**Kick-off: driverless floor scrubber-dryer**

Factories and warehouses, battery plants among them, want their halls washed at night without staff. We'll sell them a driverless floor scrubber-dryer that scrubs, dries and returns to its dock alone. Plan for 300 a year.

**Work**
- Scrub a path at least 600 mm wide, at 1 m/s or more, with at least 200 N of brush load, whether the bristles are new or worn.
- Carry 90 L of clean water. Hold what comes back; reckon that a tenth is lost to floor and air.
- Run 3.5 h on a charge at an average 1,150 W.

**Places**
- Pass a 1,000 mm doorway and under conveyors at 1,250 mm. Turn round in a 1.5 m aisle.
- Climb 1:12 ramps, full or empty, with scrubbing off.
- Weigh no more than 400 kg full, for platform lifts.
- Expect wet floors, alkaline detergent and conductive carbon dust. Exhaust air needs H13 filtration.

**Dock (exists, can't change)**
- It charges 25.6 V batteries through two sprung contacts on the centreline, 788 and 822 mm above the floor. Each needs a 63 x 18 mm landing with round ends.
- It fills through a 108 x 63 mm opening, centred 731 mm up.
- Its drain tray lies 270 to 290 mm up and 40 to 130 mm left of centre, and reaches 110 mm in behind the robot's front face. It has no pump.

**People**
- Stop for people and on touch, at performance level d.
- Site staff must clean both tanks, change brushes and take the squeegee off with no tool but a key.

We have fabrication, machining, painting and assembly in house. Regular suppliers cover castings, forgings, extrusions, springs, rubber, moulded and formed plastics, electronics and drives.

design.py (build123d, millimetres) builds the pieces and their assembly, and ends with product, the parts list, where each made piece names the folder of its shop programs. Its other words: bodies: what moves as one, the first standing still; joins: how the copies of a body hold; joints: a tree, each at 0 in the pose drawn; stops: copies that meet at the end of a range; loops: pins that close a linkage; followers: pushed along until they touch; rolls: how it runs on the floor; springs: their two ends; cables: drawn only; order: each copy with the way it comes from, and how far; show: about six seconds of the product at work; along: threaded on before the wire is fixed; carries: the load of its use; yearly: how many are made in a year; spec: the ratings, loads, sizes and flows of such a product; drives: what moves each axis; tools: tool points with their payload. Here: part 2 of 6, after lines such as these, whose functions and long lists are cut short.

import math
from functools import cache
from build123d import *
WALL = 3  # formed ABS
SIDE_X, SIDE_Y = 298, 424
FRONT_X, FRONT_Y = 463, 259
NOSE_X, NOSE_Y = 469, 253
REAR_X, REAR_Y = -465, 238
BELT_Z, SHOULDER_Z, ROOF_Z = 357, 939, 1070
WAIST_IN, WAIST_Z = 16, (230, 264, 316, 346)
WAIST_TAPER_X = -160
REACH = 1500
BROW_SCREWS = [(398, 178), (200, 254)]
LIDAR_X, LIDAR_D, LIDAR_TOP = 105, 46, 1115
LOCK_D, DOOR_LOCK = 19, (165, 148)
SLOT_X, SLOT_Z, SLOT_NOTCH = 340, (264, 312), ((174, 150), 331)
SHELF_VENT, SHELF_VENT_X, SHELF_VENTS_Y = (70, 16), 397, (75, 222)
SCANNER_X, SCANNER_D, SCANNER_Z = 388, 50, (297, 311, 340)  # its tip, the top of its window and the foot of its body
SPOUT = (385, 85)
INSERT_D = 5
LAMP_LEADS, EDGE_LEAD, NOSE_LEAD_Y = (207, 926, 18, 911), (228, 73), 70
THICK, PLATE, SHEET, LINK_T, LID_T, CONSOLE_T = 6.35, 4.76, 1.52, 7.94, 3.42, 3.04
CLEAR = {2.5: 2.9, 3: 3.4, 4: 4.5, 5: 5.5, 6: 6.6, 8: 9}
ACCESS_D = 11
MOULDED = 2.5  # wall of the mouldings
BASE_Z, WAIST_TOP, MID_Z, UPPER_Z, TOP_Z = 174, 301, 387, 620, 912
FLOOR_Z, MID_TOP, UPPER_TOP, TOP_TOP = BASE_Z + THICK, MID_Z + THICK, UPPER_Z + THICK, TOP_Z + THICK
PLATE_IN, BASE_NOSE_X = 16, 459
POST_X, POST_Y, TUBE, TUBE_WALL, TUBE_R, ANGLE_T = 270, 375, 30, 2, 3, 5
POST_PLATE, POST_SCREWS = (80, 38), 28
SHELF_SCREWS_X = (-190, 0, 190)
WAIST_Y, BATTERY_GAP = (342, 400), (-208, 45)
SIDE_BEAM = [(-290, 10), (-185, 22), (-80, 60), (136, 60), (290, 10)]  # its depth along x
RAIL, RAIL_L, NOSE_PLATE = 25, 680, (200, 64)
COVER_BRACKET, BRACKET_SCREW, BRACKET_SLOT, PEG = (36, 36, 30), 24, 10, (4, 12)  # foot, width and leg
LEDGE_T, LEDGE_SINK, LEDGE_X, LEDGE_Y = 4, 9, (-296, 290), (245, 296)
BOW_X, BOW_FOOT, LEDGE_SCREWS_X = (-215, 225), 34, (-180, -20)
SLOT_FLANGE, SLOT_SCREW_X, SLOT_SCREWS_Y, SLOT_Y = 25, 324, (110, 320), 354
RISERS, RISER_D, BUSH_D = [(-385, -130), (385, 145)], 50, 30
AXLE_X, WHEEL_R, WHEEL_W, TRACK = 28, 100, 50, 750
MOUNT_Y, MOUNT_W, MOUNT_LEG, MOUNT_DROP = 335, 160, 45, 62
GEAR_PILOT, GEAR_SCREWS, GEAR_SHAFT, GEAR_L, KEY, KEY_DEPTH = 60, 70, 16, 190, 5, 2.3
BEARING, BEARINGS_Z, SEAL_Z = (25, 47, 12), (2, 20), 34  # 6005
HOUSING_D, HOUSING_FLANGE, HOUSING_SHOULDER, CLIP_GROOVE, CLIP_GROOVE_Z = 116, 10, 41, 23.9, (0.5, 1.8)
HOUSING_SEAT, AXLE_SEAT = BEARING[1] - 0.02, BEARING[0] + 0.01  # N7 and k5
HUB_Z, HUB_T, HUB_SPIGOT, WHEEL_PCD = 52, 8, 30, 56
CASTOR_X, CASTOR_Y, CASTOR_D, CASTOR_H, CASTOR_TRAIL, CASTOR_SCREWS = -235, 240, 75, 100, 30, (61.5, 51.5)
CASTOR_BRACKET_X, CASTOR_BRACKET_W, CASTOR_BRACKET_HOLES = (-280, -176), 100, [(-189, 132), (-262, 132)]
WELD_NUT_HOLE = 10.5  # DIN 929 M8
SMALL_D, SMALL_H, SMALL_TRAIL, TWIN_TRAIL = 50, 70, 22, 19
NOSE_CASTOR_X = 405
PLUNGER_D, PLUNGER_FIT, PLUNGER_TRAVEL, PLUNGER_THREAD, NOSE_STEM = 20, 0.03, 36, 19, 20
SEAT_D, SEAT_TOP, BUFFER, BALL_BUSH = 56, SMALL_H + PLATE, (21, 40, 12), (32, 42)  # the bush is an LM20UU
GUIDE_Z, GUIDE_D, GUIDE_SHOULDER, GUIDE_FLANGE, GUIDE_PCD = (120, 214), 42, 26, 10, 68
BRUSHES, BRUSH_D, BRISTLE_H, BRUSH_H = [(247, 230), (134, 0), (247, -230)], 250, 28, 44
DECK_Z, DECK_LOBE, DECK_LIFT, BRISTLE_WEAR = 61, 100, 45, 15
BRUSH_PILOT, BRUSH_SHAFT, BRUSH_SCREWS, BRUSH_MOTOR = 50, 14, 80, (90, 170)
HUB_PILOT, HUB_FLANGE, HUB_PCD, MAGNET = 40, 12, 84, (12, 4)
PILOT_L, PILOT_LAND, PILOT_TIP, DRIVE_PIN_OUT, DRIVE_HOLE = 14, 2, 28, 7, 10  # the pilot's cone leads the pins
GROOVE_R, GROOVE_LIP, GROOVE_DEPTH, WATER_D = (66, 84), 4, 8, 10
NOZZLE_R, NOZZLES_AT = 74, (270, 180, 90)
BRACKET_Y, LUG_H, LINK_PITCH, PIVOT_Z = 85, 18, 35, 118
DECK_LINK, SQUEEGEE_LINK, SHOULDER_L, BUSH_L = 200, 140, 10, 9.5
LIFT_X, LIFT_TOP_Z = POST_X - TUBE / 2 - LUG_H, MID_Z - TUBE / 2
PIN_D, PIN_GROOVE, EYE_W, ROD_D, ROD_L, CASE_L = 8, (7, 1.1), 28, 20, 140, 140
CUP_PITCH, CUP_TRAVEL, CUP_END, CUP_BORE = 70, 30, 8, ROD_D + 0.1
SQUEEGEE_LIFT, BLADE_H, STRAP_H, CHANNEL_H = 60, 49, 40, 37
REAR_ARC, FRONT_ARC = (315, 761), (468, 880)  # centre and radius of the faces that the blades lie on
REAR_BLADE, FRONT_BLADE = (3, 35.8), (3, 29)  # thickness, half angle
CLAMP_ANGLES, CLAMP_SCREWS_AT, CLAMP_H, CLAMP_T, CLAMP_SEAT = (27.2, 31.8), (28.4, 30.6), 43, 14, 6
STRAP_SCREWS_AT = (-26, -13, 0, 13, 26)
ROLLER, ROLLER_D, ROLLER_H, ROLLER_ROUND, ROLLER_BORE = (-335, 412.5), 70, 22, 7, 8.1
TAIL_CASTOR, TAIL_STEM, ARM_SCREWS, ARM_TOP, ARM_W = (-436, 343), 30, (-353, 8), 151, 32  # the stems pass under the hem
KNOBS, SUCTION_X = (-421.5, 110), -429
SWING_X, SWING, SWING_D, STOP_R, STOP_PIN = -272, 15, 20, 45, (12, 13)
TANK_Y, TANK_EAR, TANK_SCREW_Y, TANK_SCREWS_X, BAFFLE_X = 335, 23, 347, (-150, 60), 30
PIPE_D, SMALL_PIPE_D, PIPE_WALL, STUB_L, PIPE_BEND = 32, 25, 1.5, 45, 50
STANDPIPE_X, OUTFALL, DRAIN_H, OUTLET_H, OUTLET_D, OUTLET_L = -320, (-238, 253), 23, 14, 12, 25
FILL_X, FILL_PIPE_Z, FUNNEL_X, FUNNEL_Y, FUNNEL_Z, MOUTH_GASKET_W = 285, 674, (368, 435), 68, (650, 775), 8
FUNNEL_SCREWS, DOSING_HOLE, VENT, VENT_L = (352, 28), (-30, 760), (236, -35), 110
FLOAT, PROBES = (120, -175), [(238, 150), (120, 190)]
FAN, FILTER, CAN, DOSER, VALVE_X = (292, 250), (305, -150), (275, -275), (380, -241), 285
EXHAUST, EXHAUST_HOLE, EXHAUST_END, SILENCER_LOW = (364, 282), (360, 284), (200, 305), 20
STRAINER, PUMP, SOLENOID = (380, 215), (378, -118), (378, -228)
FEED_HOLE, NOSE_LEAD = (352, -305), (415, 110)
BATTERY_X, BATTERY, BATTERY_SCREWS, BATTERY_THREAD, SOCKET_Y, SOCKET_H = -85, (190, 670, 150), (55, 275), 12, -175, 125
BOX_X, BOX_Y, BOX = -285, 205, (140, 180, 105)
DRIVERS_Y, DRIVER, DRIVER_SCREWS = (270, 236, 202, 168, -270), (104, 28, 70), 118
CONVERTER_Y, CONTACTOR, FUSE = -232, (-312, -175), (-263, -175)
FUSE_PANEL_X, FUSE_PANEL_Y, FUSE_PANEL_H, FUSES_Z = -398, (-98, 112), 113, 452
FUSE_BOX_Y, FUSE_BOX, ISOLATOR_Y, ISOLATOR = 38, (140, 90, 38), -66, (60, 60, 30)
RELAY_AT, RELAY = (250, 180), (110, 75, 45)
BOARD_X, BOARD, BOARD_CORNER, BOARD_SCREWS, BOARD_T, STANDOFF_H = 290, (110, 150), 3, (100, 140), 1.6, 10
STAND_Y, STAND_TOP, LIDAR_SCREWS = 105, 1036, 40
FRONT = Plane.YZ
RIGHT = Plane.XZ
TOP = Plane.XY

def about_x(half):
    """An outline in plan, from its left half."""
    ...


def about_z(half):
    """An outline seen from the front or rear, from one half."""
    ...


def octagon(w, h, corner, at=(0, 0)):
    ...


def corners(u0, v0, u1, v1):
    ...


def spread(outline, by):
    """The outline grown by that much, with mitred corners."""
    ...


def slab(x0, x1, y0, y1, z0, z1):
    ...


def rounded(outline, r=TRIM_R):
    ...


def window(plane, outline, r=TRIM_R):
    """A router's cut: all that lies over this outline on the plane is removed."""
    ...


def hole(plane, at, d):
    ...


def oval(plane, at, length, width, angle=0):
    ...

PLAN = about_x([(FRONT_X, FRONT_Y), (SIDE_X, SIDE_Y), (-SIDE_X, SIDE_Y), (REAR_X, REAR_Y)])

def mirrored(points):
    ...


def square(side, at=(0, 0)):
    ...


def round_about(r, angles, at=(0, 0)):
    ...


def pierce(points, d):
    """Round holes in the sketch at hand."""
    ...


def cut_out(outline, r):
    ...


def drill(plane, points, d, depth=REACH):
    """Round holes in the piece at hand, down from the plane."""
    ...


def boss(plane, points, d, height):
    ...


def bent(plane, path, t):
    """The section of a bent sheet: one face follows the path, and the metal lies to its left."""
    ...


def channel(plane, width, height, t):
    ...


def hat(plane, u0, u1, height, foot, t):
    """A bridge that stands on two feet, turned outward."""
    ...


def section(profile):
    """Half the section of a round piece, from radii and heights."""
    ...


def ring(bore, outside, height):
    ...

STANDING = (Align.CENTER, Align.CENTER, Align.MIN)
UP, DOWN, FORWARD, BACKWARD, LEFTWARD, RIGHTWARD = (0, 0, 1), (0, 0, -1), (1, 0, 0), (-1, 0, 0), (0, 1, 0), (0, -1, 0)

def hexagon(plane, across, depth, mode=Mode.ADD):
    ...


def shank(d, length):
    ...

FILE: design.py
def make_insert():
    with BuildPart() as insert:
        revolve(section(corners(2, -4, INSERT_D / 2, 0)), Axis.Z)
    return insert.part


def make_standoff():
    with BuildPart() as standoff:
        hexagon(TOP, 5.5, STANDOFF_H)
        boss(TOP, [(0, 0)], 3, -6)
        drill(TOP.offset(STANDOFF_H), [(0, 0)], 3, 7)
    return standoff.part


def make_star_knob():
    with BuildPart() as knob:
        with BuildSketch(TOP.offset(10)) as star:
            Circle(16)
            with PolarLocations(18, 7):
                Circle(4.8, mode=Mode.SUBTRACT)
            fillet(star.vertices(), 1.9)
        extrude(amount=10)
        revolve(section([(0, 21), (9, 20), (6, 10), (6, 0), *shank(6, 12)]), Axis.Z)
    return knob.part


# ---------------------------------------------------------------- where the frame's screws stand
def on_wall(a, b, along, z, depth=WALL):
    """The place on the inside of the wall from corner a to corner b, with x pointing inward."""
    way = (Vector(b) - Vector(a)).normalized()
    inward = Vector(-way.Y, way.X)
    return Plane(Vector(a) + way * along + inward * depth + Vector(0, 0, z), inward, UP).location


def twins(*places):
    """These places on the left, then their images on the right."""
    return [*places, *(Location((p.position.X, -p.position.Y, p.position.Z), -p.orientation.Z) for p in places)]


def on_side(xs, z, depth=WALL):
    return twins(*(on_wall(PLAN[1], PLAN[2], SIDE_X - x, z, depth) for x in xs))


def on_rear_corner(alongs, z):
    return twins(*(on_wall(PLAN[2], PLAN[3], along, z) for along in alongs))


def on_end(x, ys, z):
    return [Location((x - math.copysign(WALL, x), y, z), 180 * (x > 0)) for y in ys]


# The angle brackets that are bonded into each cover
SKIRT_BRACKETS = on_side((-200, 113), FLOOR_Z), twins(on_wall((WAIST_TAPER_X, SIDE_Y - WAIST_IN), PLAN[2], 68, WAIST_TOP, WALL + 0.04), on_side((70,), WAIST_TOP, WAIST_IN + WALL)[0])
CORNER_BRACKETS = on_rear_corner((75, 187), FLOOR_Z), on_rear_corner((125,), WAIST_TOP)
SIDE_BRACKETS = on_side((-170, 190), MID_TOP), on_side((-258, 200), TOP_TOP)
COVER_BRACKETS = {
    "Left skirt": SKIRT_BRACKETS[0][:2] + SKIRT_BRACKETS[1][:2],
    "Right skirt": SKIRT_BRACKETS[0][2:] + SKIRT_BRACKETS[1][2:],
    "Left rear corner": CORNER_BRACKETS[0][:2] + CORNER_BRACKETS[1][:1],
    "Right rear corner": CORNER_BRACKETS[0][2:] + CORNER_BRACKETS[1][1:],
    "Nose cover": on_end(NOSE_X, (60, -60), FLOOR_Z),
    "Waist cover": on_end(SLOT_X, (230, 0, -230), WAIST_TOP),
    "Left side panel": SIDE_BRACKETS[0][:2] + SIDE_BRACKETS[1][:2],
    "Right side panel": SIDE_BRACKETS[0][2:] + SIDE_BRACKETS[1][2:],
    "Front frame": on_end(FRONT_X, (190, -190), MID_TOP) + on_end(FRONT_X, (190, -190), TOP_TOP),
    "Rear shell": on_rear_corner((100,), MID_TOP) + on_rear_corner((100,), TOP_TOP) + on_end(REAR_X, (70, -70), TOP_TOP),
}
BRACKETS = [place for places in COVER_BRACKETS.values() for place in places]


def bracket_holes(z):
    return [tuple((place * Pos(BRACKET_SCREW, 0)).position)[:2] for place in BRACKETS if abs(place.position.Z - z) < 1]


POSTS = mirrored([(POST_X, POST_Y), (-POST_X, POST_Y)])
POST_HOLES = [(x + s * POST_SCREWS, y) for x, y in POSTS for s in (1, -1)]
CASTOR_HOLES = [(u * CASTOR_SCREWS[0] / 2, v * CASTOR_SCREWS[1] / 2) for u in (1, -1) for v in (1, -1)]
GUIDE_HOLES = round_about(GUIDE_PCD / 2, (60, 180, 300))
BATTERY_HOLES = mirrored([(BATTERY_X + s * BATTERY_SCREWS[0], BATTERY_SCREWS[1]) for s in (1, -1)])
BOX_HOLES = mirrored([(BOX_X + u * (BOX[0] / 2 + 11), BOX_Y + v * 35) for u in (1, -1) for v in (1, -1)])
DRIVER_HOLES = [(BOX_X + s * DRIVER_SCREWS / 2, y) for y in (*DRIVERS_Y, CONVERTER_Y) for s in (1, -1)]
POWER_HOLES = [(x, y + s * 34) for x, y in (CONTACTOR, FUSE) for s in (1, -1)]
FUSE_PANEL_HOLES = mirrored([(FUSE_PANEL_X + 13, 80)])
FUSE_BOX_HOLES, ISOLATOR_HOLES = [(55, 0), (-55, 0)], [(20, 0), (-20, 0)]
FUSE_UNIT_HOLES = [(y + u, FUSES_Z + v) for y, holes in ((FUSE_BOX_Y, FUSE_BOX_HOLES), (ISOLATOR_Y, ISOLATOR_HOLES)) for u, v in holes]
RELAY_HOLES = [(RELAY_AT[0] + s * (RELAY[0] / 2 + 7), RELAY_AT[1]) for s in (1, -1)]
SLOT_HOLES = mirrored([(SLOT_SCREW_X, y) for y in SLOT_SCREWS_Y])
TANK_HOLES = mirrored([(x, TANK_SCREW_Y) for x in TANK_SCREWS_X])
SIDE_RAIL_HOLES = [(x, TUBE / 2 + 2) for x in SHELF_SCREWS_X]
SHELF_HOLES = mirrored([(x, POST_Y - 2) for x in SHELF_SCREWS_X])
WATER_HOLES = [(x, y + s * half) for (x, y), half in ((STRAINER, 32), (PUMP, 62), (SOLENOID, 32)) for s in (1, -1)]
SCANNER_HOLES = mirrored([(SCANNER_X, 38)])
UNIT_HOLES = [(x, y + s * half) for (x, y), half in ((FAN, 80), (DOSER, 32), ((VALVE_X, SPOUT[1]), 39)) for s in (1, -1)] + [(FILTER[0] + s * 65, FILTER[1]) for s in (1, -1)]
HOLDER_HOLES = mirrored([FUNNEL_SCREWS]) + [(CAN[0], CAN[1] + s * 30) for s in (1, -1)]
ARM_HOLES = mirrored([(ARM_SCREWS[0], TAIL_CASTOR[1] + s * ARM_SCREWS[1]) for s in (1, -1)])
BOW_Y = sum(LEDGE_Y) / 2
BOW_HOLES = mirrored([(BOW_X[0] - BOW_FOOT + 12, BOW_Y), (BOW_X[1] + BOW_FOOT - 12, BOW_Y)])
STAND_HOLES = mirrored([(LIDAR_X + s * 22, STAND_Y + 20) for s in (1, -1)])
COMPUTER_HOLES = mirrored([(LIDAR_X + s * 73, 50) for s in (1, -1)])
BOARD_HOLES = [(u * BOARD_SCREWS[0] / 2, v * BOARD_SCREWS[1] / 2) for u in (1, -1) for v in (1, -1)]
TOP_RISERS, TOP_BUSHES = [RISERS[0], (RISERS[1][0] - 25, RISERS[1][1])], [PROBES[1], (CAN[0] + 30, CAN[1] + 38)]
CAMERA_X = 400
CAMERA_HOLES = mirrored([(CAMERA_X - 20, 20)])
NOZZLES = [round_about(NOZZLE_R, [angle], at)[0] for at, angle in zip(BRUSHES, NOZZLES_AT)]
PIVOTS_Z = (PIVOT_Z, PIVOT_Z + LINK_PITCH)
BEAM_Z = SQUEEGEE_LIFT + BLADE_H
CARRIER_Z, HANGER_Z = BEAM_Z + THICK, BEAM_Z + THICK + PLATE + 1.5
DECK_TOP = DECK_Z + THICK
DECK_PIN_Z, SQUEEGEE_PIN_Z = DECK_TOP + THICK + LUG_H, HANGER_Z + THICK + LUG_H
DECK_SLANT = math.degrees(math.asin((DECK_PIN_Z - PIVOT_Z) / DECK_LINK))
SQUEEGEE_SLANT = math.degrees(math.asin((SQUEEGEE_PIN_Z - PIVOT_Z) / SQUEEGEE_LINK))
DECK_PIVOT_X = LIFT_X - DECK_LINK * math.cos(math.radians(DECK_SLANT))
SQUEEGEE_PIVOT_X = SQUEEGEE_LINK * math.cos(math.radians(SQUEEGEE_SLANT)) - LIFT_X


# ---------------------------------------------------------------- frame
def make_base_plate():
    (_, _), (x1, y1), (x2, y2), (x3, y3) = spread(PLAN, -PLATE_IN)[:4]
    wheel = [(AXLE_X + 73, y1), (AXLE_X + 73, MOUNT_Y + 10), (AXLE_X - 73, MOUNT_Y + 10), (AXLE_X - 73, y1)]
    with BuildPart() as plate:
        with BuildSketch():
            add(rounded(about_x([(BASE_NOSE_X, x1 + y1 - BASE_NOSE_X), (x1, y1), *wheel, (x2, y2), (x3, y3), (x3, 80), (-355, 80)]), 5))
            cut_out(corners(78, -106, LIFT_X + 34, 106), 15)  # deck lift
            cut_out(corners(-325, -106, -155, 106), 15)  # squeegee lift
            for side in (1, -1):
                cut_out(corners(-140, side * 130, -20, side * 250), 20)  # under the battery
            pierce(BRUSHES[::2], BRUSH_MOTOR[0] + 16)
            pierce(mirrored([(AXLE_X + 12, 178)]), 30)  # drive cables
            pierce(NOZZLES[::2], 22)
            pierce([EXHAUST_END], RISER_D)
            pierce([NOSE_LEAD], BUSH_D)
            pierce([(NOSE_CASTOR_X, 0)], GUIDE_D + 0.3)
            pierce(BATTERY_HOLES, CLEAR[8])
            pierce(POST_HOLES + [(NOSE_CASTOR_X + u, v) for u, v in GUIDE_HOLES], 6)
            pierce(BOX_HOLES, 5)
            pierce(bracket_holes(FLOOR_Z) + DRIVER_HOLES + POWER_HOLES, 4)
        extrude(amount=THICK)
    return plate.part


def make_keel():
    """Carries the fixed pivots of both lifts."""
    x0, x1, low = SQUEEGEE_PIVOT_X - 14, DECK_PIVOT_X + 14, PIVOT_Z - 14
    with BuildPart() as keel:
        with BuildSketch(RIGHT):
            add(rounded([(x0, BASE_Z), (x0, low), (x0 + 30, low), (x0 + 60, low + 35), (x1 - 60, low + 35), (x1 - 30, low), (x1, low), (x1, BASE_Z)], 3))
            pierce([(x, z) for x in (SQUEEGEE_PIVOT_X, DECK_PIVOT_X) for z in PIVOTS_Z], 6)
        extrude(amount=THICK / 2, both=True)
    return keel.part


def make_side_beam():
    """Carries a drive wheel's load along the base plate to the posts; it arches over the bearing housing."""
    with BuildPart() as beam:
        with BuildSketch(RIGHT):
            add(rounded([(SIDE_BEAM[0][0], BASE_Z), *((x, BASE_Z - depth) for x, depth in SIDE_BEAM), (SIDE_BEAM[-1][0], BASE_Z)], 3))
            pierce([(AXLE_X, WHEEL_R)], HOUSING_D + 4)
        extrude(amount=THICK / 2, both=True)
    return beam.part


def make_wheel_mount():
    with BuildPart() as mount:
        extrude(channel(Plane((0, -MOUNT_DROP, 0), FORWARD, LEFTWARD), MOUNT_W, MOUNT_LEG, THICK), amount=MOUNT_DROP + BASE_Z - WHEEL_R)
        drill(TOP, [(0, 0)], GEAR_PILOT + 0.3, THICK)
        drill(TOP, square(GEAR_SCREWS), CLEAR[6], THICK)
    return mount.part


def make_castor_bracket():
    x0, x1 = (x - CASTOR_X for x in CASTOR_BRACKET_X)
    with BuildPart() as bracket:
        extrude(channel(FRONT.offset(x0), CASTOR_BRACKET_W, BASE_Z - CASTOR_H, PLATE), amount=x1 - x0)
        drill(TOP.offset(PLATE), CASTOR_HOLES, WELD_NUT_HOLE)
        drill(RIGHT.offset(CASTOR_BRACKET_W), [(x - CASTOR_X, z - CASTOR_H) for x, z in CASTOR_BRACKET_HOLES], 7)
    return bracket.part


def make_door_keeper():
    with BuildPart() as keeper:
        with BuildSketch(FRONT):
            add(rounded(about_z([(140, BASE_Z), (140, DOOR_LOCK[1] - 12), (100, DOOR_LOCK[1] - 12), (80, BASE_Z - 16)]), 3))
        extrude(amount=LINK_T)
    return keeper.part


def make_nose_plate():
    """Backs the nose cover and its safety edge, so that a bump goes into the frame."""
    width, low = NOSE_PLATE
    with BuildPart() as plate:
        with BuildSketch(FRONT):
            add(rounded(corners(-width / 2, low, width / 2, BASE_Z), 5))
            add(oval(TOP, (NOSE_LEAD_Y, low), 34, 12, 90), mode=Mode.SUBTRACT)  # for the edge's lead
        extrude(amount=PLATE)
    return plate.part


def box_tube(length, side=TUBE):
    with BuildPart() as tube:
        with BuildSketch():
            RectangleRounded(side, side, TUBE_R)
            RectangleRounded(side - 2 * TUBE_WALL, side - 2 * TUBE_WALL, TUBE_R - TUBE_WALL, mode=Mode.SUBTRACT)
        extrude(amount=length)
    return tube.part


POST_L, CROSS_RAIL_L, SIDE_RAIL_L = TOP_Z - FLOOR_Z - 2 * THICK, 2 * POST_Y - TUBE, 2 * POST_X - TUBE


def make_post():
    return box_tube(POST_L)


def make_cross_rail():
    return box_tube(CROSS_RAIL_L)


RAIL_HOLES = [RAIL_L / 2 + s * BATTERY_SCREWS[1] for s in (1, -1)]


def make_battery_rail():
    """The battery slides out on two of these, clear of the tyre."""
    with BuildPart() as rail:
        add(box_tube(RAIL_L, RAIL))
        drill(RIGHT.offset(RAIL / 2), [(0, z) for z in RAIL_HOLES], CLEAR[8])
    return rail.part


def make_side_rail():
    with BuildPart() as rail:
        with BuildSketch(FRONT):
            Polygon((0, 0), (TUBE, 0), (TUBE, ANGLE_T), (ANGLE_T, ANGLE_T), (ANGLE_T, TUBE), (0, TUBE), align=None)
        extrude(amount=SIDE_RAIL_L / 2, both=True)
        drill(TOP.offset(ANGLE_T), SIDE_RAIL_HOLES, 5)
    return rail.part


def post_plate(screw):
    with BuildPart() as plate:
        with BuildSketch():
            RectangleRounded(*POST_PLATE, 5)
            pierce([(POST_SCREWS, 0), (-POST_SCREWS, 0)], screw)
            pierce([(0, 0)], 12)  # vent
        extrude(amount=THICK)
    return plate.part


def make_post_foot():
    return post_plate(CLEAR[6])


def make_post_cap():
    return post_plate(6)


def post_windows():
    for post in POSTS:
        cut_out(corners(*square(TUBE + 0.4, post)[3], *square(TUBE + 0.4, post)[0]), TUBE_R)


def waist_piece(outline, own):
    """A part of the ring of plate that holds the lower covers; own picks its share of the holes. The battery slides out through the ring's gap."""
    with BuildPart() as plate:
        with BuildSketch():
            add(rounded(outline, 5))
            post_windows()
            pierce([at for at in POST_HOLES + bracket_holes(FLOOR_Z)[4:8] if own(*at)], ACCESS_D)
            for x, y in (at for at in bracket_holes(FLOOR_Z)[:4] if own(*at)):
                cut_out(corners(x - 8, y - math.copysign(8, y), x + 8, y + math.copysign(20, y)), 5)
            pierce([at for at in bracket_holes(WAIST_TOP) + SLOT_HOLES if own(*at)], 4)
        extrude(amount=PLATE)
    return plate.part


def make_waist_plate():
    (inside, outside), end = WAIST_Y, BATTERY_GAP[1]
    return waist_piece(about_x([(SLOT_X - 5, 352), (290, outside), (end, outside), (end, inside), (288, inside), (298, 330)]), lambda x, y: x > end)


def make_waist_wing():
    (inside, outside), end = WAIST_Y, BATTERY_GAP[0]
    return waist_piece([(end, outside), (-298, outside), (-418, 266), (-418, 215), (-380, 215), (-380, 250), (-300, inside), (end, inside)], lambda x, y: x < end and y > 0)


def make_mid_deck():
    (x0, y0), (x1, y1), (x2, y2), _ = spread(PLAN, -PLATE_IN)[:4]
    with BuildPart() as deck:
        with BuildSketch():
            add(rounded(about_x([(x0, y0), (x1, y1), (x2, y2), (-415, 270), (-415, FUSE_PANEL_Y[1]), (FUSE_PANEL_X - 4, FUSE_PANEL_Y[1] - 13)]), 5))
            cut_out(corners(-240, -305, 240, 305), 40)
            cut_out(corners(-372, -100, -295, 100), 25)  # suction and drain hoses
            cut_out(corners(SCANNER_X - 29, -29, SCANNER_X + 29, 29), 3)
            post_windows()
            pierce([*RISERS, EXHAUST_HOLE], RISER_D)
            pierce([SPOUT, FEED_HOLE], BUSH_D)
            pierce(POST_HOLES + bracket_holes(WAIST_TOP) + bracket_holes(FLOOR_Z)[:8], ACCESS_D)
            pierce(bracket_holes(MID_TOP), PEG[0])
            pierce(TANK_HOLES + WATER_HOLES + SCANNER_HOLES + FUSE_PANEL_HOLES, 4)
        extrude(amount=THICK)
    return deck.part


def make_upper_deck():
    outline = [(432, 245), (325, 352), (222, 352), (222, 390), (-222, 390), (-222, 352), (-290, 352)]
    with BuildPart() as deck:
        with BuildSketch():
            add(rounded(about_x(outline), 5))
            cut_out(corners(-245, -290, 170, 290), 40)
            pierce([(FILL_X, 0), PROBES[0], RISERS[1]], RISER_D)
            cut_out(corners(SPOUT[0] - 42, SPOUT[1] - 15, SPOUT[0] + 15, SPOUT[1] + 15), 12)
            add(oval(TOP, (EXHAUST[0] + 14, EXHAUST[1] + 14), 84, PIPE_D + 12, 45), mode=Mode.SUBTRACT)
            pierce([VENT], OUTLET_D + 8)
            pierce(SHELF_HOLES, CLEAR[5])
            pierce(TANK_HOLES + UNIT_HOLES + HOLDER_HOLES, 4)
        extrude(amount=THICK)
    return deck.part


def make_top_plate():
    (x0, y0), (x1, y1), (x2, y2), (x3, y3) = spread(PLAN, -PLATE_IN)[:4]
    with BuildPart() as plate:
        with BuildSketch():
            add(rounded(about_x([(CAMERA_X - 5, 135), (x0, 135), (x0, y0), (x1, y1), (x2, y2), (x3, y3)]), 5))
            cut_out(corners(-290, -232, 20, 232), 30)  # over the tank's lid
            cut_out(corners(FLOAT[0] - 45, FLOAT[1] - 34, FILTER[0] - 10, FLOAT[1] + 34), 20)  # the float valve comes out here, with its hose
            pierce(TOP_RISERS, RISER_D)
            pierce(TOP_BUSHES, BUSH_D)
            pierce(POST_HOLES, CLEAR[6])
            pierce(bracket_holes(TOP_TOP) + BOW_HOLES + STAND_HOLES + COMPUTER_HOLES + RELAY_HOLES + CAMERA_HOLES, 4)
            pierce([(BOARD_X + u, v) for u, v in BOARD_HOLES], 3)
        extrude(amount=THICK)
    return plate.part


LEDGE_Z = ROOF_Z - WALL - LEDGE_T
LEDGE_HOLES = mirrored([(x, BOW_Y) for x in LEDGE_SCREWS_X])


def make_roof_bow():
    with BuildPart() as bow:
        extrude(hat(RIGHT, *BOW_X, LEDGE_Z - TOP_TOP, BOW_FOOT, PLATE), amount=(LEDGE_Y[1] - LEDGE_Y[0]) / 2, both=True)
        drill(TOP.offset(PLATE), [(x, 0) for x, _ in BOW_HOLES[:2]], CLEAR[4])
        drill(TOP.offset(LEDGE_Z), [(x, 0) for x in LEDGE_SCREWS_X] + [(BROW_SCREWS[1][0], s * (BROW_SCREWS[1][1] - BOW_Y)) for s in (1, -1)], 4)
    return bow.part


def make_lidar_stand():
    with BuildPart() as stand:
        extrude(hat(FRONT, -STAND_Y, STAND_Y, STAND_TOP - TOP_TOP, 32, PLATE), amount=35, both=True)
        drill(TOP.offset(PLATE), [(x - LIDAR_X, y) for x, y in STAND_HOLES], CLEAR[4])
        drill(TOP.offset(STAND_TOP), mirrored([(0, LIDAR_SCREWS)]), 4)
    return stand.part


CAMERA_TILT, CAMERA_BEND_X, CAMERA_DOWN = 45, CAMERA_X + 41, 26  # it sees the floor from 0.5 m ahead
DOWN_VIEW = Plane((CAMERA_BEND_X, 0, 0), LEFTWARD, Vector(FORWARD).rotate(Axis.Y, CAMERA_TILT)).location * Pos(0, -CAMERA_DOWN, SHEET)
LENS_HOLES = [(-22.5, 0), (22.5, 0)]


def make_camera_bracket():
    tip = round_about(CAMERA_DOWN + 8, [-90 - CAMERA_TILT], (CAMERA_BEND_X, 0))[0]
    with BuildPart() as bracket:
        extrude(bent(RIGHT, [(CAMERA_X - 32, 0), (CAMERA_BEND_X, 0), tip], SHEET), amount=35, both=True)
        drill(TOP.offset(SHEET), CAMERA_HOLES, CLEAR[4], SHEET)
        drill(Plane(DOWN_VIEW), LENS_HOLES, CLEAR[3], SHEET)
        for y, _ in LENS_HOLES:  # for the driver
            extrude(oval(TOP, (CAMERA_BEND_X - CAMERA_DOWN / math.sin(math.radians(CAMERA_TILT)), y), 18, 9), amount=SHEET, mode=Mode.SUBTRACT)
    return bracket.part


def make_slot_floor():
    """The floor and back wall of the laser slot."""
    z, top = SLOT_Z[0] + 0.5, WAIST_TOP - PLATE
    front, edge = NOSE_X - WAIST_IN, SIDE_X + SIDE_Y - WAIST_IN * math.sqrt(2)
    with BuildPart() as floor:
        extrude(bent(RIGHT, [(SLOT_X - SLOT_FLANGE, top - SHEET), (SLOT_X - SHEET, top - SHEET), (SLOT_X - SHEET, z), (front, z)], SHEET), amount=SLOT_Y, both=True)
        for side in (1, -1):
            extrude(window(TOP, [(edge - SLOT_Y - 1, side * (SLOT_Y + 1)), (front + 1, side * (SLOT_Y + 1)), (front + 1, side * (edge - front - 1))], 0), amount=REACH, mode=Mode.SUBTRACT)
        for x, y in mirrored([(SHELF_VENT_X, y) for y in SHELF_VENTS_Y]):
            extrude(window(TOP, corners(x - SHELF_VENT[0] / 2, y - SHELF_VENT[1] / 2, x + SHELF_VENT[0] / 2, y + SHELF_VENT[1] / 2), 3), amount=REACH, mode=Mode.SUBTRACT)
        drill(TOP.offset(top), SLOT_HOLES, CLEAR[4], SHEET)
    return floor.part


# ---------------------------------------------------------------- drive wheels: z runs outward from the mount
def make_bearing_housing():
    r, bore, (inner, outer), width = HOUSING_D / 2, HOUSING_SEAT / 2, BEARINGS_Z, BEARING[2]
    outside = [(GEAR_PILOT / 2 - 0.5, -3), (GEAR_PILOT / 2, -2.5), (GEAR_PILOT / 2, 0), (r - 0.5, 0), (r, 0.5), (r, HOUSING_FLANGE - 0.5), (r - 0.5, HOUSING_FLANGE), (32, HOUSING_FLANGE), (32, 41.5), (31.5, 42)]
    inside = [(bore + 0.5, 42), (bore, 41.5), (bore, outer), (HOUSING_SHOULDER / 2, outer), (HOUSING_SHOULDER / 2, inner + width), (bore, inner + width), (bore, -2.5), (bore + 0.5, -3)]
    with BuildPart() as housing:
        revolve(section(outside + inside), Axis.Z)
        drill(TOP.offset(HOUSING_FLANGE), square(GEAR_SCREWS), CLEAR[6])
    return housing.part


CLIP_Z = CLIP_GROOVE_Z[0] + 0.05
WHEEL_HOLES = round_about(WHEEL_PCD / 2, range(30, 390, 60))


def make_axle():
    seat, shoulder, bore, end = AXLE_SEAT / 2, BEARINGS_Z[1] + BEARING[2], GEAR_SHAFT / 2, HUB_Z + 6
    groove, (z0, z1), flange = CLIP_GROOVE / 2, CLIP_GROOVE_Z, HUB_Z - HUB_T
    outside = [(seat - 0.5, -1.5), (seat, -1), (seat, z0), (groove, z0), (groove, z1), (seat, z1), (seat, shoulder), (14.5, shoulder), (15, shoulder + 1), (15, flange),
               (37.5, flange), (38, flange + 0.5), (38, HUB_Z - 0.5), (37.5, HUB_Z), (HUB_SPIGOT / 2 - 0.03, HUB_Z), (HUB_SPIGOT / 2 - 0.03, end - 0.5), (HUB_SPIGOT / 2 - 0.53, end)]
    with BuildPart() as axle:
        revolve(section([*outside, (bore + 0.5, end), (bore, end - 0.5), (bore, -1), (bore + 0.5, -1.5)]), Axis.Z)
        add(slab(0, bore + KEY_DEPTH, -KEY / 2, KEY / 2, -2, end), mode=Mode.SUBTRACT)
        drill(TOP.offset(HUB_Z), WHEEL_HOLES, 6, HUB_T)
    return axle.part


def keyed_shaft(d, z0, z1):
    """A gearmotor's output shaft, with its key."""
    with BuildPart() as shaft:
        with Locations((0, 0, z0)):
            Cylinder(d / 2 - 0.015, z1 - z0, align=STANDING)
        chamfer(shaft.edges().filter_by(GeomType.CIRCLE), 0.5)
        add(slab(0, d / 2 + 2, 0.015 - KEY / 2, KEY / 2 - 0.015, z1 - 23, z1 - 3))
    return shaft.part


def make_drive_gearmotor():
    with BuildPart() as case:
        with BuildSketch(TOP.offset(-THICK)):
            RectangleRounded(90, 90, 8)
            pierce(square(GEAR_SCREWS), 6)
        extrude(amount=-12)
        boss(TOP.offset(-THICK), [(0, 0)], GEAR_PILOT, 3)
        boss(TOP.offset(-THICK), [(0, 0)], 80, -80)  # planetary reducer
        extrude(window(TOP.offset(-THICK - 80), octagon(80, 80, 9), 0), amount=-75)  # motor
        extrude(window(TOP.offset(-THICK - 155), octagon(76, 76, 12), 0), amount=155 - GEAR_L)  # brake and encoder
        add(slab(-14, 14, 30, 52, -165, -135))  # plug
        extrude(oval(TOP.offset(-176), (60, 0), 70, 14), amount=-6)  # latching hand release of the brake
        drill(TOP, [(0, 0)], GEAR_SHAFT + 0.05, 50)
        drill(TOP.offset(-39.8), [(0, 0)], 26.2, 10.2)
    return case.part


def make_drive_shaft():
    with BuildPart() as shaft:
        add(keyed_shaft(GEAR_SHAFT, -45, 27))
        boss(TOP.offset(-40), [(0, 0)], 26, -9.8)
    return shaft.part


RIM_Z = TRACK / 2 - MOUNT_Y - WHEEL_W / 2


def make_wheel_centre():
    with BuildPart() as centre:
        revolve(section([(HUB_SPIGOT / 2, HUB_Z), (76, HUB_Z), (80, HUB_Z - 4), (80, RIM_Z), (85, RIM_Z), (85, RIM_Z + WHEEL_W), (80, RIM_Z + WHEEL_W), (76, HUB_Z + 8), (HUB_SPIGOT / 2, HUB_Z + 8)]), Axis.Z)
        drill(TOP.offset(HUB_Z + 8), WHEEL_HOLES, CLEAR[6])
        drill(TOP.offset(HUB_Z + 8), round_about(57, range(0, 360, 60)), 32)
    return centre.part


def make_tyre():
    with BuildPart() as tyre:
        with BuildSketch(Plane.XZ) as tread:
            add(rounded(corners(85, RIM_Z, WHEEL_R, RIM_Z + WHEEL_W), 0))
            fillet(tread.vertices().group_by(Axis.X)[-1], 6)
        revolve(axis=Axis.Z)
    return tyre.part


# ---------------------------------------------------------------- castors: the wheel trails toward -x
def make_castor_plate():
    with BuildPart() as plate:
        with BuildSketch():
            RectangleRounded(77, 67, 6)
            pierce(CASTOR_HOLES, 8.2)
        extrude(amount=-2.5)
        revolve(section([(0, -2), (23, -2), (23, -6.8), (5, -6.8), (5, -14.2), (7.5, -14.2), (5, -16.5), (0, -16.5)]), Axis.Z)  # race and king pin
    return plate.part


def castor_fork(race, top, gap, t, trail, axle, pin):
    """A pressed fork under its ball race."""
    with BuildPart() as fork:
        revolve(section([(pin / 2 + 0.1, top), (race / 2 - 1.5, top), (race / 2, top - 4), (race / 2, top - 7), (pin / 2 + 0.1, top - 7)]), Axis.Z)
        for side in (1, -1):
            with BuildSketch(RIGHT.offset(side * (gap + t) / 2)):
                Polygon((-0.35 * race, top - 5), (-trail - 8, axle + 2), (-trail + 6, axle - 6), (0.35 * race, top - 14), (0.35 * race, top - 5), align=None)
                with Locations((-trail, axle)):
                    Circle(9)
            extrude(amount=t / 2, both=True)
            hexagon(Plane((-trail, side * (gap / 2 + t), axle), FORWARD, (0, side, 0)), gap * 0.38, gap / 9)
        boss(RIGHT.offset(-gap / 2), [(-trail, axle)], gap / 4, gap)
    return fork.part


def castor_wheel(d, width, gap, trail, axle):
    half = [(gap / 8 + 0.1, gap / 2 - 0.2), (0.13 * d, gap / 2 - 0.2), (0.15 * d, width / 4), (0.33 * d, width / 4), (0.37 * d, width / 2), (d / 2, width / 2)]
    with BuildPart() as wheel:
        with BuildSketch(Plane((-trail, 0, axle))) as rim:
            add(rounded(about_x(half), 0))
            fillet(rim.vertices().group_by(Axis.X)[-1], width / 4)
        revolve(axis=Axis((-trail, 0, axle), LEFTWARD))
    return wheel.part


CASTOR_AXLE, SMALL_AXLE = CASTOR_D / 2 - CASTOR_H, SMALL_D / 2 - SMALL_H


def make_castor_fork():
    return castor_fork(50, -7, 32, 2.5, CASTOR_TRAIL, CASTOR_AXLE, 10)


def make_castor_wheel():
    return castor_wheel(CASTOR_D, 25, 32, CASTOR_TRAIL, CASTOR_AXLE)


def castor_stem(length):
    with BuildPart() as stem:
        revolve(section([(0, length), (4.4, length), (5, length - 0.6), (5, 0), (14, 0), (16, -2), (16, -4), (5, -4), (5, -11.4), (7.5, -11.4), (6, -13.4), (0, -13.4)]), Axis.Z)
    return stem.part


def make_tail_castor_stem():
    return castor_stem(TAIL_STEM)


def make_tail_castor_fork():
    return castor_fork(34, -4.2, 22, 2, SMALL_TRAIL, SMALL_AXLE, 10)


def make_tail_castor_wheel():
    return castor_wheel(SMALL_D, 18, 22, SMALL_TRAIL, SMALL_AXLE)


def make_nose_castor_stem():
    return castor_stem(NOSE_STEM)


def make_nose_castor_body():
    with BuildPart() as body:
        revolve(section([(5.1, -4.2), (14, -4.2), (14, -18), (0, -18), (0, -13.6), (8, -13.6), (8, -11.2), (5.1, -11.2)]), Axis.Z)
        with BuildSketch(RIGHT):
            Polygon((-12, -17), (-TWIN_TRAIL - 14, SMALL_AXLE), (-TWIN_TRAIL + 10, SMALL_AXLE - 10), (12, -17), align=None)
            with Locations((-TWIN_TRAIL, SMALL_AXLE)):
                Circle(15)
        extrude(amount=4, both=True)
        drill(RIGHT.offset(10), [(-TWIN_TRAIL, SMALL_AXLE)], 6.2)
    return body.part


def make_nose_castor_wheels():
    with BuildPart() as wheels:
        with BuildSketch(Plane((-TWIN_TRAIL, 0, SMALL_AXLE))) as rims:
            add(rounded(about_x([(0, 21), (7, 21), (8, 19), (18, 19), (19, 21), (SMALL_D / 2, 21), (SMALL_D / 2, 4.2), (3, 4.2)]), 0))
            fillet(rims.vertices().group_by(Axis.X)[-1], 5)
        revolve(axis=Axis((-TWIN_TRAIL, 0, SMALL_AXLE), LEFTWARD))
    return wheels.part


PLUNGER_TOP = GUIDE_Z[1]
GUIDE_SEAT = BASE_Z - GUIDE_Z[0]


def make_plunger(stock=0):
    """Hardened, ground and chromed, as the balls of the bushes run on it; stock is what the grinder takes off."""
    r, top = (PLUNGER_D - PLUNGER_FIT) / 2 + stock, PLUNGER_TOP - SEAT_TOP
    with BuildPart() as plunger:
        revolve(section([(0, 0), (r - 0.5 - stock, 0), (r, 0.5 + stock), (r, top - 1 - stock), (r - 1 - stock, top), (0, top)]), Axis.Z)
        drill(Plane((0, 0, 0), FORWARD, DOWN), [(0, 0)], 10, PLUNGER_THREAD)
        drill(TOP.offset(top), [(0, 0)], 8, PLUNGER_THREAD)
    return plunger.part


def make_spring_seat():
    """The castor's stem clamps it under the plunger."""
    return ring(10.5, SEAT_D, PLATE)


def make_ball_bush():
    return ring(PLUNGER_D, BALL_BUSH[0] - 0.02, BALL_BUSH[1])

def make_plunger_guide():
    """It reaches through the base plate, with a ball bush in each end; the spring stands round it, under the flange."""
    r, flange, low, top = GUIDE_D / 2, GUIDE_PCD / 2 + 7, GUIDE_SEAT - GUIDE_FLANGE, GUIDE_Z[1] - GUIDE_Z[0]
    bore, shoulder, deep = BALL_BUSH[0] / 2, GUIDE_SHOULDER / 2, BALL_BUSH[1]
    outside = [(r - 0.5, 0), (r, 0.5), (r, low), (flange - 0.5, low), (flange, low + 0.5), (flange, GUIDE_SEAT - 0.5), (flange - 0.5, GUIDE_SEAT), (r, GUIDE_SEAT), (r, top - 0.5), (r - 0.5, top)]
    inside = [(bore + 0.5, top), (bore, top - 0.5), (bore, top - deep), (shoulder, top - deep), (shoulder, deep), (bore, deep), (bore, 0.5), (bore + 0.5, 0)]
    with BuildPart() as guide:
        revolve(section(outside + inside), Axis.Z)
        drill(TOP.offset(GUIDE_SEAT), GUIDE_HOLES, CLEAR[6], GUIDE_FLANGE)
    return guide.part


# ---------------------------------------------------------------- brush deck
MOTOR_HOLES = [point for at in BRUSHES for point in square(BRUSH_SCREWS, at)]
HUB_TOP, HUB_LOW = DECK_Z - 1.5, BRUSH_H - PILOT_L
PIN_HOLES, MAGNET_HOLES = round_about(HUB_PCD / 2, (0, 120, 240)), round_about(HUB_PCD / 2, (60, 180, 300))


def make_deck_plate():
    with BuildPart() as deck:
        with BuildSketch() as outline:
            with Locations(*BRUSHES):
                Circle(DECK_LOBE)
            add(rounded(corners(LIFT_X - 60, BRUSHES[2][1], LIFT_X + 45, BRUSHES[0][1]), 0))
            fillet([v for v in outline.vertices() if v.X > LIFT_X - 70 and 50 < abs(v.Y) < 200], 15)
            pierce(BRUSHES, BRUSH_PILOT + 0.3)
            pierce(MOTOR_HOLES, 6)
            pierce(NOZZLES, 10)
        extrude(amount=THICK)
    return deck.part


def make_brush_gearmotor():
    d, height = BRUSH_MOTOR
    with BuildPart() as case:
        with BuildSketch():
            RectangleRounded(100, 100, 10)
            pierce(square(BRUSH_SCREWS), CLEAR[6])
        extrude(amount=8)
        revolve(section([(0, -3), (BRUSH_PILOT / 2, -3), (BRUSH_PILOT / 2, 1), (d / 2, 1), (d / 2, 62), (d / 2 - 2, 64), (d / 2 - 2, height - 5), (d / 2 - 7, height), (0, height)]), Axis.Z)
        boss(TOP.offset(height), [(-20, 0)], 16, 12)  # cable gland
        drill(TOP.offset(40), [(0, 0)], 20.1)
    return case.part


def make_brush_shaft():
    low, shoulder = HUB_LOW + 0.5 - DECK_TOP, HUB_TOP - DECK_TOP
    with BuildPart() as shaft:
        add(keyed_shaft(BRUSH_SHAFT, low, shoulder + 1))
        boss(TOP.offset(shoulder), [(0, 0)], 20, 39.8 - shoulder)
        drill(TOP.offset(low + 14), [(0, 0)], 5)
    return shaft.part


def make_brush_hub():
    r, pilot, top = BRUSH_SHAFT / 2, HUB_PILOT / 2 - 0.2, BRUSH_H + HUB_FLANGE
    outside = [(PILOT_TIP / 2, HUB_LOW), (pilot, BRUSH_H - PILOT_LAND), (pilot, BRUSH_H), (54.5, BRUSH_H), (55, BRUSH_H + 0.5), (55, top - 0.5), (54.5, top), (18, top), (18, HUB_TOP - 0.5), (17.5, HUB_TOP)]
    with BuildPart() as hub:
        revolve(section([(r, HUB_LOW + 0.5), (r + 0.5, HUB_LOW), *outside, (r + 0.5, HUB_TOP), (r, HUB_TOP - 0.5)]), Axis.Z)
        add(slab(0, r + KEY_DEPTH, -KEY / 2, KEY / 2, 0, HUB_TOP), mode=Mode.SUBTRACT)
        drill(TOP.offset(top), PIN_HOLES, PIN_D)
        drill(TOP.offset(BRUSH_H + MAGNET[1]), MAGNET_HOLES, MAGNET[0] + 0.1)
    return hub.part


def make_drive_pin():
    """A slip fit in the hub, bonded with retaining compound."""
    r, top = (PIN_D - 0.03) / 2, DRIVE_PIN_OUT + HUB_FLANGE
    with BuildPart() as pin:
        revolve(section([(0, 0), (r / 2, 0), (r, 4.5), (r, top - 0.5), (r - 0.5, top), (0, top)]), Axis.Z)
    return pin.part


def make_brush_block():
    """The water gathers under the groove's lip, and leaves by the holes at its outer wall."""
    r, (inner, outer), floor = BRUSH_D / 2 - 5, GROOVE_R, BRUSH_H - GROOVE_DEPTH
    groove = [(outer - GROOVE_LIP, BRUSH_H), (outer - GROOVE_LIP, BRUSH_H - 2), (outer, BRUSH_H - 3), (outer, floor), (inner, floor), (inner - 6, BRUSH_H - 1.5)]
    with BuildPart() as block:
        revolve(section([(HUB_PILOT / 2, BRISTLE_H), (r, BRISTLE_H), (r, BRUSH_H - 2), (r - 2, BRUSH_H), *groove, (HUB_PILOT / 2, BRUSH_H - 1.5)]), Axis.Z)
        drill(TOP.offset(BRUSH_H), PIN_HOLES, DRIVE_HOLE)
        drill(TOP.offset(floor + 2), round_about(outer + 0.5 - WATER_D / 2, range(0, 360, 30)), WATER_D)
    return block.part


def make_brush_ring():
    with BuildPart() as steel:
        revolve(section(corners(HUB_PILOT / 2 + 0.5, BRUSH_H - 1.5, 56, BRUSH_H)), Axis.Z)
        drill(TOP.offset(BRUSH_H), PIN_HOLES, DRIVE_HOLE)
    return steel.part


def make_bristles():
    with BuildPart() as bristles:
        revolve(section([(GROOVE_R[1] + 1, 0), (BRUSH_D / 2, 0), (BRUSH_D / 2 - 6, BRISTLE_H), (GROOVE_R[1] + 1, BRISTLE_H)]), Axis.Z)
    return bristles.part


def make_nozzle():
    with BuildPart() as nozzle:
        hexagon(TOP, 13, 8)
        boss(TOP, [(0, 0)], 10, -6)
        boss(TOP, [(0, 0)], 8, 24)
        drill(TOP.offset(24), [(0, 0)], 5)
    return nozzle.part


# ---------------------------------------------------------------- lifts
PIN_H = THICK + LUG_H
LUG_Y = EYE_W / 2 + 0.3
SWING_U = SWING_X + LIFT_X


def link(length):
    with BuildPart() as bar:
        with BuildSketch(RIGHT) as outline:
            with Locations((0, 0), (length, 0)):
                Circle(12)
            add(rounded(corners(0, -8, length, 8), 0))
            fillet([v for v in outline.vertices() if abs(v.Y) > 1], 10)
            pierce([(0, 0), (length, 0)], 10)
        extrude(amount=LINK_T / 2, both=True)
    return bar.part


def make_deck_link():
    return link(DECK_LINK)


def make_squeegee_link():
    return link(SQUEEGEE_LINK)


def link_bracket(rear):
    """The U that four links carry; their pins stand at x = 0."""
    top = PIN_H + LINK_PITCH + 12
    with BuildPart() as bracket:
        extrude(channel(FRONT.offset(rear), 2 * BRACKET_Y, top, THICK), amount=22 - rear)
        drill(RIGHT.offset(BRACKET_Y), [(0, PIN_H), (0, PIN_H + LINK_PITCH)], 6)
    return bracket.part


def make_deck_bracket():
    return link_bracket(-22)


def make_squeegee_hanger():
    rear = SWING_U - STOP_R - 16
    with BuildPart() as hanger:
        add(link_bracket(rear))
        extrude(window(RIGHT.offset(-BRACKET_Y), [(rear - 1, 42), (-22, 72), (rear - 1, 72)], 0), amount=2 * BRACKET_Y, mode=Mode.SUBTRACT)
        drill(TOP.offset(THICK), [(SWING_U, 0)], CLEAR[8])
        with BuildSketch():  # the stop pin runs in this slot
            with BuildLine(mode=Mode.PRIVATE):
                sweep_of_stop = CenterArc((SWING_U, 0), STOP_R, 180 - SWING + 0.25, 2 * SWING - 0.5)
            SlotArc(sweep_of_stop, STOP_PIN[0] + 0.4)
        extrude(amount=THICK, mode=Mode.SUBTRACT)
    return hanger.part


def make_lug():
    with BuildPart() as lug:
        with BuildSketch(RIGHT):
            with Locations((0, LUG_H)):
                Circle(12)
            Rectangle(24, LUG_H, align=(Align.CENTER, Align.MIN))
            pierce([(0, LUG_H)], PIN_D + 0.2)
        extrude(amount=PLATE / 2, both=True)
    return lug.part


PIN_GRIP = 2 * (LUG_Y + PLATE) + 0.4


def make_clevis_pin():
    r, groove, flank, end = PIN_D / 2 - 0.03, PIN_GROOVE[0] / 2, -PIN_GRIP - PIN_GROOVE[1], -PIN_GRIP - 4
    with BuildPart() as pin:
        revolve(section([(0, 3), (6, 3), (6.5, 2.5), (6.5, 0), (r, 0), (r, -PIN_GRIP), (groove, -PIN_GRIP), (groove, flank), (r, flank), (r, end + 0.4), (r - 0.4, end), (0, end)]), Axis.Z)
    return pin.part


def make_actuator_case():
    """Hangs from its eye at the origin; the motor lies beside the screw."""
    with BuildPart() as case:
        boss(RIGHT.offset(-EYE_W / 2), [(0, 0)], 22, EYE_W)
        add(slab(-11, 11, -EYE_W / 2, EYE_W / 2, -18, 0))
        extrude(oval(TOP.offset(-18), (0, -21), 84, 42, 90), amount=-30)  # gears
        boss(TOP.offset(-48), [(0, 0)], 34, 48 - CASE_L)
        boss(TOP.offset(-48), [(0, -42)], 38, -72)  # motor
        drill(RIGHT.offset(EYE_W), [(0, 0)], PIN_D + 0.1)
        drill(TOP.offset(-22), [(0, 0)], ROD_D + 0.1)
    return case.part


def make_actuator_rod():
    with BuildPart() as rod:
        boss(TOP.offset(-CUP_END), [(0, 0)], ROD_D, ROD_L)
        chamfer(rod.edges().sort_by(Axis.Z)[0], 0.5)
        drill(RIGHT.offset(ROD_D), [(0, 0)], PIN_D)
    return rod.part


CUP_TOP = CUP_PITCH + 12


def make_spring_cup():
    r, bore = EYE_W / 2, CUP_BORE / 2
    with BuildPart() as cup:
        revolve(section([(0, -CUP_END), (r - 1, -CUP_END), (r, 1 - CUP_END), (r, CUP_TOP - 0.5), (r - 0.5, CUP_TOP), (bore + 0.5, CUP_TOP), (bore, CUP_TOP - 0.5), (bore, CUP_END), (0, CUP_END)]), Axis.Z)
        drill(RIGHT.offset(EYE_W), [(0, 0)], PIN_D + 0.1)
        extrude(oval(RIGHT, (0, CUP_PITCH - CUP_TRAVEL / 2), CUP_TRAVEL + PIN_D + 0.1, PIN_D + 0.1, 90), amount=EYE_W, both=True, mode=Mode.SUBTRACT)
    return cup.part


# ---------------------------------------------------------------- squeegee: x and y as on the robot
def band(arc, r0, r1, a0, a1):
    """A piece of a ring about an arc's centre; the angles count from straight back."""
    (p, q, r), (s, t, u) = (round_about(radius, (180 - a0, 180 - (a0 + a1) / 2, 180 - a1), (arc[0], 0)) for radius in (r0, r1))
    face = Face(Wire([Edge.make_three_point_arc(p, q, r), Edge.make_line(r, u), Edge.make_three_point_arc(u, t, s), Edge.make_line(s, p)]))
    return face if face.normal_at().Z > 0 else -face


def radial(arc, r, angle, z, out=1):
    """A plane that touches the arc, facing away from its centre or toward it."""
    way = Vector(*round_about(1, [180 - angle])[0])
    return Plane(Vector(arc[0], 0, z) + way * r, Vector(UP).cross(way * out), way * out)


CLAMP_Z = BEAM_Z - CHANNEL_H / 2
REAR_SCREWS_AT = [s * a for s in (1, -1) for a in CLAMP_SCREWS_AT]
REAR_STRAP_R, FRONT_STRAP_R = REAR_ARC[1] + REAR_BLADE[0], FRONT_ARC[1] - FRONT_BLADE[0]


def curved_strip(arc, r0, r1, half, height, screws, d):
    """Rolled strip that hangs from z = 0."""
    with BuildPart() as strip:
        extrude(band(arc, r0, r1, -half, half), amount=-height)
        for angle in screws:
            drill(radial(arc, r1 + 1, angle, CLAMP_Z - BEAM_Z), [(0, 0)], d, 10)
    return strip.part


def make_rear_wall():
    return curved_strip(REAR_ARC, REAR_ARC[1] - PLATE, REAR_ARC[1], 34.6, CHANNEL_H, REAR_SCREWS_AT, 4)


def make_front_wall():
    return curved_strip(FRONT_ARC, FRONT_ARC[1], FRONT_ARC[1] + PLATE, 28.6, CHANNEL_H, STRAP_SCREWS_AT, 4)


def make_rear_blade():
    return curved_strip(REAR_ARC, REAR_ARC[1], REAR_STRAP_R, REAR_BLADE[1], BLADE_H, REAR_SCREWS_AT, CLEAR[4])


BLADE_NOTCHES = [(angle - 0.2, angle + 0.2, 8) for angle in range(-21, 22, 6)]  # they let the water in


def make_front_blade():
    with BuildPart() as blade:
        add(curved_strip(FRONT_ARC, FRONT_STRAP_R, FRONT_ARC[1], FRONT_BLADE[1], BLADE_H, STRAP_SCREWS_AT, CLEAR[4]))
        for a0, a1, high in BLADE_NOTCHES:
            extrude(band(FRONT_ARC, FRONT_STRAP_R - 1, FRONT_ARC[1] + 1, a0, a1).moved(Pos(0, 0, high - BLADE_H)), amount=-10, mode=Mode.SUBTRACT)
    return blade.part


def make_rear_strap():
    return curved_strip(REAR_ARC, REAR_STRAP_R, REAR_STRAP_R + SHEET, CLAMP_ANGLES[1], STRAP_H, REAR_SCREWS_AT, CLEAR[4])


def make_front_strap():
    return curved_strip(FRONT_ARC, FRONT_STRAP_R - SHEET, FRONT_STRAP_R, 28, CHANNEL_H, STRAP_SCREWS_AT, CLEAR[4])


def within_strap():
    """All that lies within the rear strap, as a clamp sees it."""
    r = REAR_STRAP_R + SHEET
    return Solid.make_cylinder(r, 200, Plane((0, -100, -r), DOWN, LEFTWARD))


def clamp_body(inset):
    half = (REAR_STRAP_R + CLAMP_T / 2) * math.radians(CLAMP_ANGLES[1] - CLAMP_ANGLES[0]) / 2
    with BuildPart() as body:
        extrude(window(TOP.offset(-1), spread(corners(-half, -CLAMP_H, half, 0), -inset), 5.5 - inset), amount=CLAMP_T + 1 - inset, taper=1.5)
        fillet(body.faces().sort_by(Axis.Z)[-1].edges(), 4 - inset)
    return body.part


CLAMP_SEATS = [Plane(Pos(0, CLAMP_Z - BEAM_Z, -r) * Rot(0, s * (CLAMP_SCREWS_AT[1] - CLAMP_SCREWS_AT[0]) / 2, 0) * Pos(0, 0, r + CLAMP_SEAT)) for r in [REAR_STRAP_R + SHEET] for s in (1, -1)]
CLAMP_HOLES = [tuple(seat.origin)[:2] for seat in CLAMP_SEATS]


def clamp_hollow():
    with BuildPart() as hollow:
        add(clamp_body(MOULDED))
        for at in CLAMP_HOLES:
            extrude(hole(TOP.offset(-2), at, 12), amount=CLAMP_T + 2, taper=-1.5, mode=Mode.SUBTRACT)
    return hollow.part


def make_strap_clamp():
    """It lies on the strap at z = 0, with y up."""
    with BuildPart() as clamp:
        add(clamp_body(0))
        add([clamp_hollow(), within_strap()], mode=Mode.SUBTRACT)
        for seat in CLAMP_SEATS:
            extrude(hole(seat, (0, 0), 8), amount=CLAMP_T, taper=-2.5, mode=Mode.SUBTRACT)
        drill(TOP.offset(CLAMP_T), CLAMP_HOLES, 4.8)
    return clamp.part


def make_squeegee_beam():
    rear = round_about(REAR_STRAP_R + SHEET, (180 - 34.8, 180, 180 + 34.8), (REAR_ARC[0], 0))
    front = round_about(FRONT_STRAP_R - 5, (180 - 29, 180, 180 + 29), (FRONT_ARC[0], 0))
    with BuildPart() as beam:
        with BuildSketch():
            with BuildLine():
                ThreePointArc(*rear)
                ThreePointArc(*front)
                Line(rear[0], front[0])
                Line(rear[2], front[2])
            make_face()
            with Locations(*mirrored([(ROLLER[0] + 10, ROLLER[1] - 6)])):
                Circle(25)
            add(oval(TOP, (SUCTION_X, 0), PIPE_D - 2 * PIPE_WALL - 1, 24, 90), mode=Mode.SUBTRACT)
            pierce(mirrored([KNOBS, ROLLER]), 6)
            pierce(ARM_HOLES, 5)
        extrude(amount=THICK)
    return beam.part


def make_carrier():
    """The knobs clamp it in open slots: a squeegee that catches on something pulls out backward."""
    x, y = KNOBS
    with BuildPart() as carrier:
        with BuildSketch():
            add(rounded(about_x([(SWING_X + 26, 22), (x + 20, y + 18), (x - 14, y + 18), (x - 14, y - 25), (x + 45, 30)]), 10))
            pierce([(SWING_X, 0)], SWING_D + 3)
            pierce([(SWING_X - STOP_R, 0)], STOP_PIN[0] + 0.2)
            for side in (1, -1):
                add(oval(TOP, (x - 15, side * y), 30 + CLEAR[6], CLEAR[6]), mode=Mode.SUBTRACT)
        extrude(amount=PLATE)
    return carrier.part


def make_stop_pin():
    with BuildPart() as pin:
        boss(TOP, [(0, 0)], *STOP_PIN)
    return pin.part


def make_swing_pin():
    r, low = SWING_D / 2 - 0.03, CARRIER_Z - 1.5 - HANGER_Z
    with BuildPart() as pin:
        revolve(section([(4, 0), (r - 0.5, 0), (r, -0.5), (r, low), (18, low), (18, low - 5), (17, low - 6), (4, low - 6)]), Axis.Z)
    return pin.part


def make_castor_arm():
    high = ARM_TOP - PLATE - CARRIER_Z
    x0, x1 = ARM_SCREWS[0] - 30, TAIL_CASTOR[0] + 36
    with BuildPart() as arm:
        extrude(bent(RIGHT, [(TAIL_CASTOR[0] - 14, high), (x1, high), (x0, 0), (ARM_SCREWS[0] + 13, 0)], PLATE), amount=ARM_W / 2, both=True)
        drill(TOP.offset(ARM_TOP), [(TAIL_CASTOR[0], 0)], 10.5)
        drill(TOP.offset(ARM_TOP), mirrored([ARM_SCREWS]), CLEAR[5])
    return arm.part


ROLLER_L = 24.6
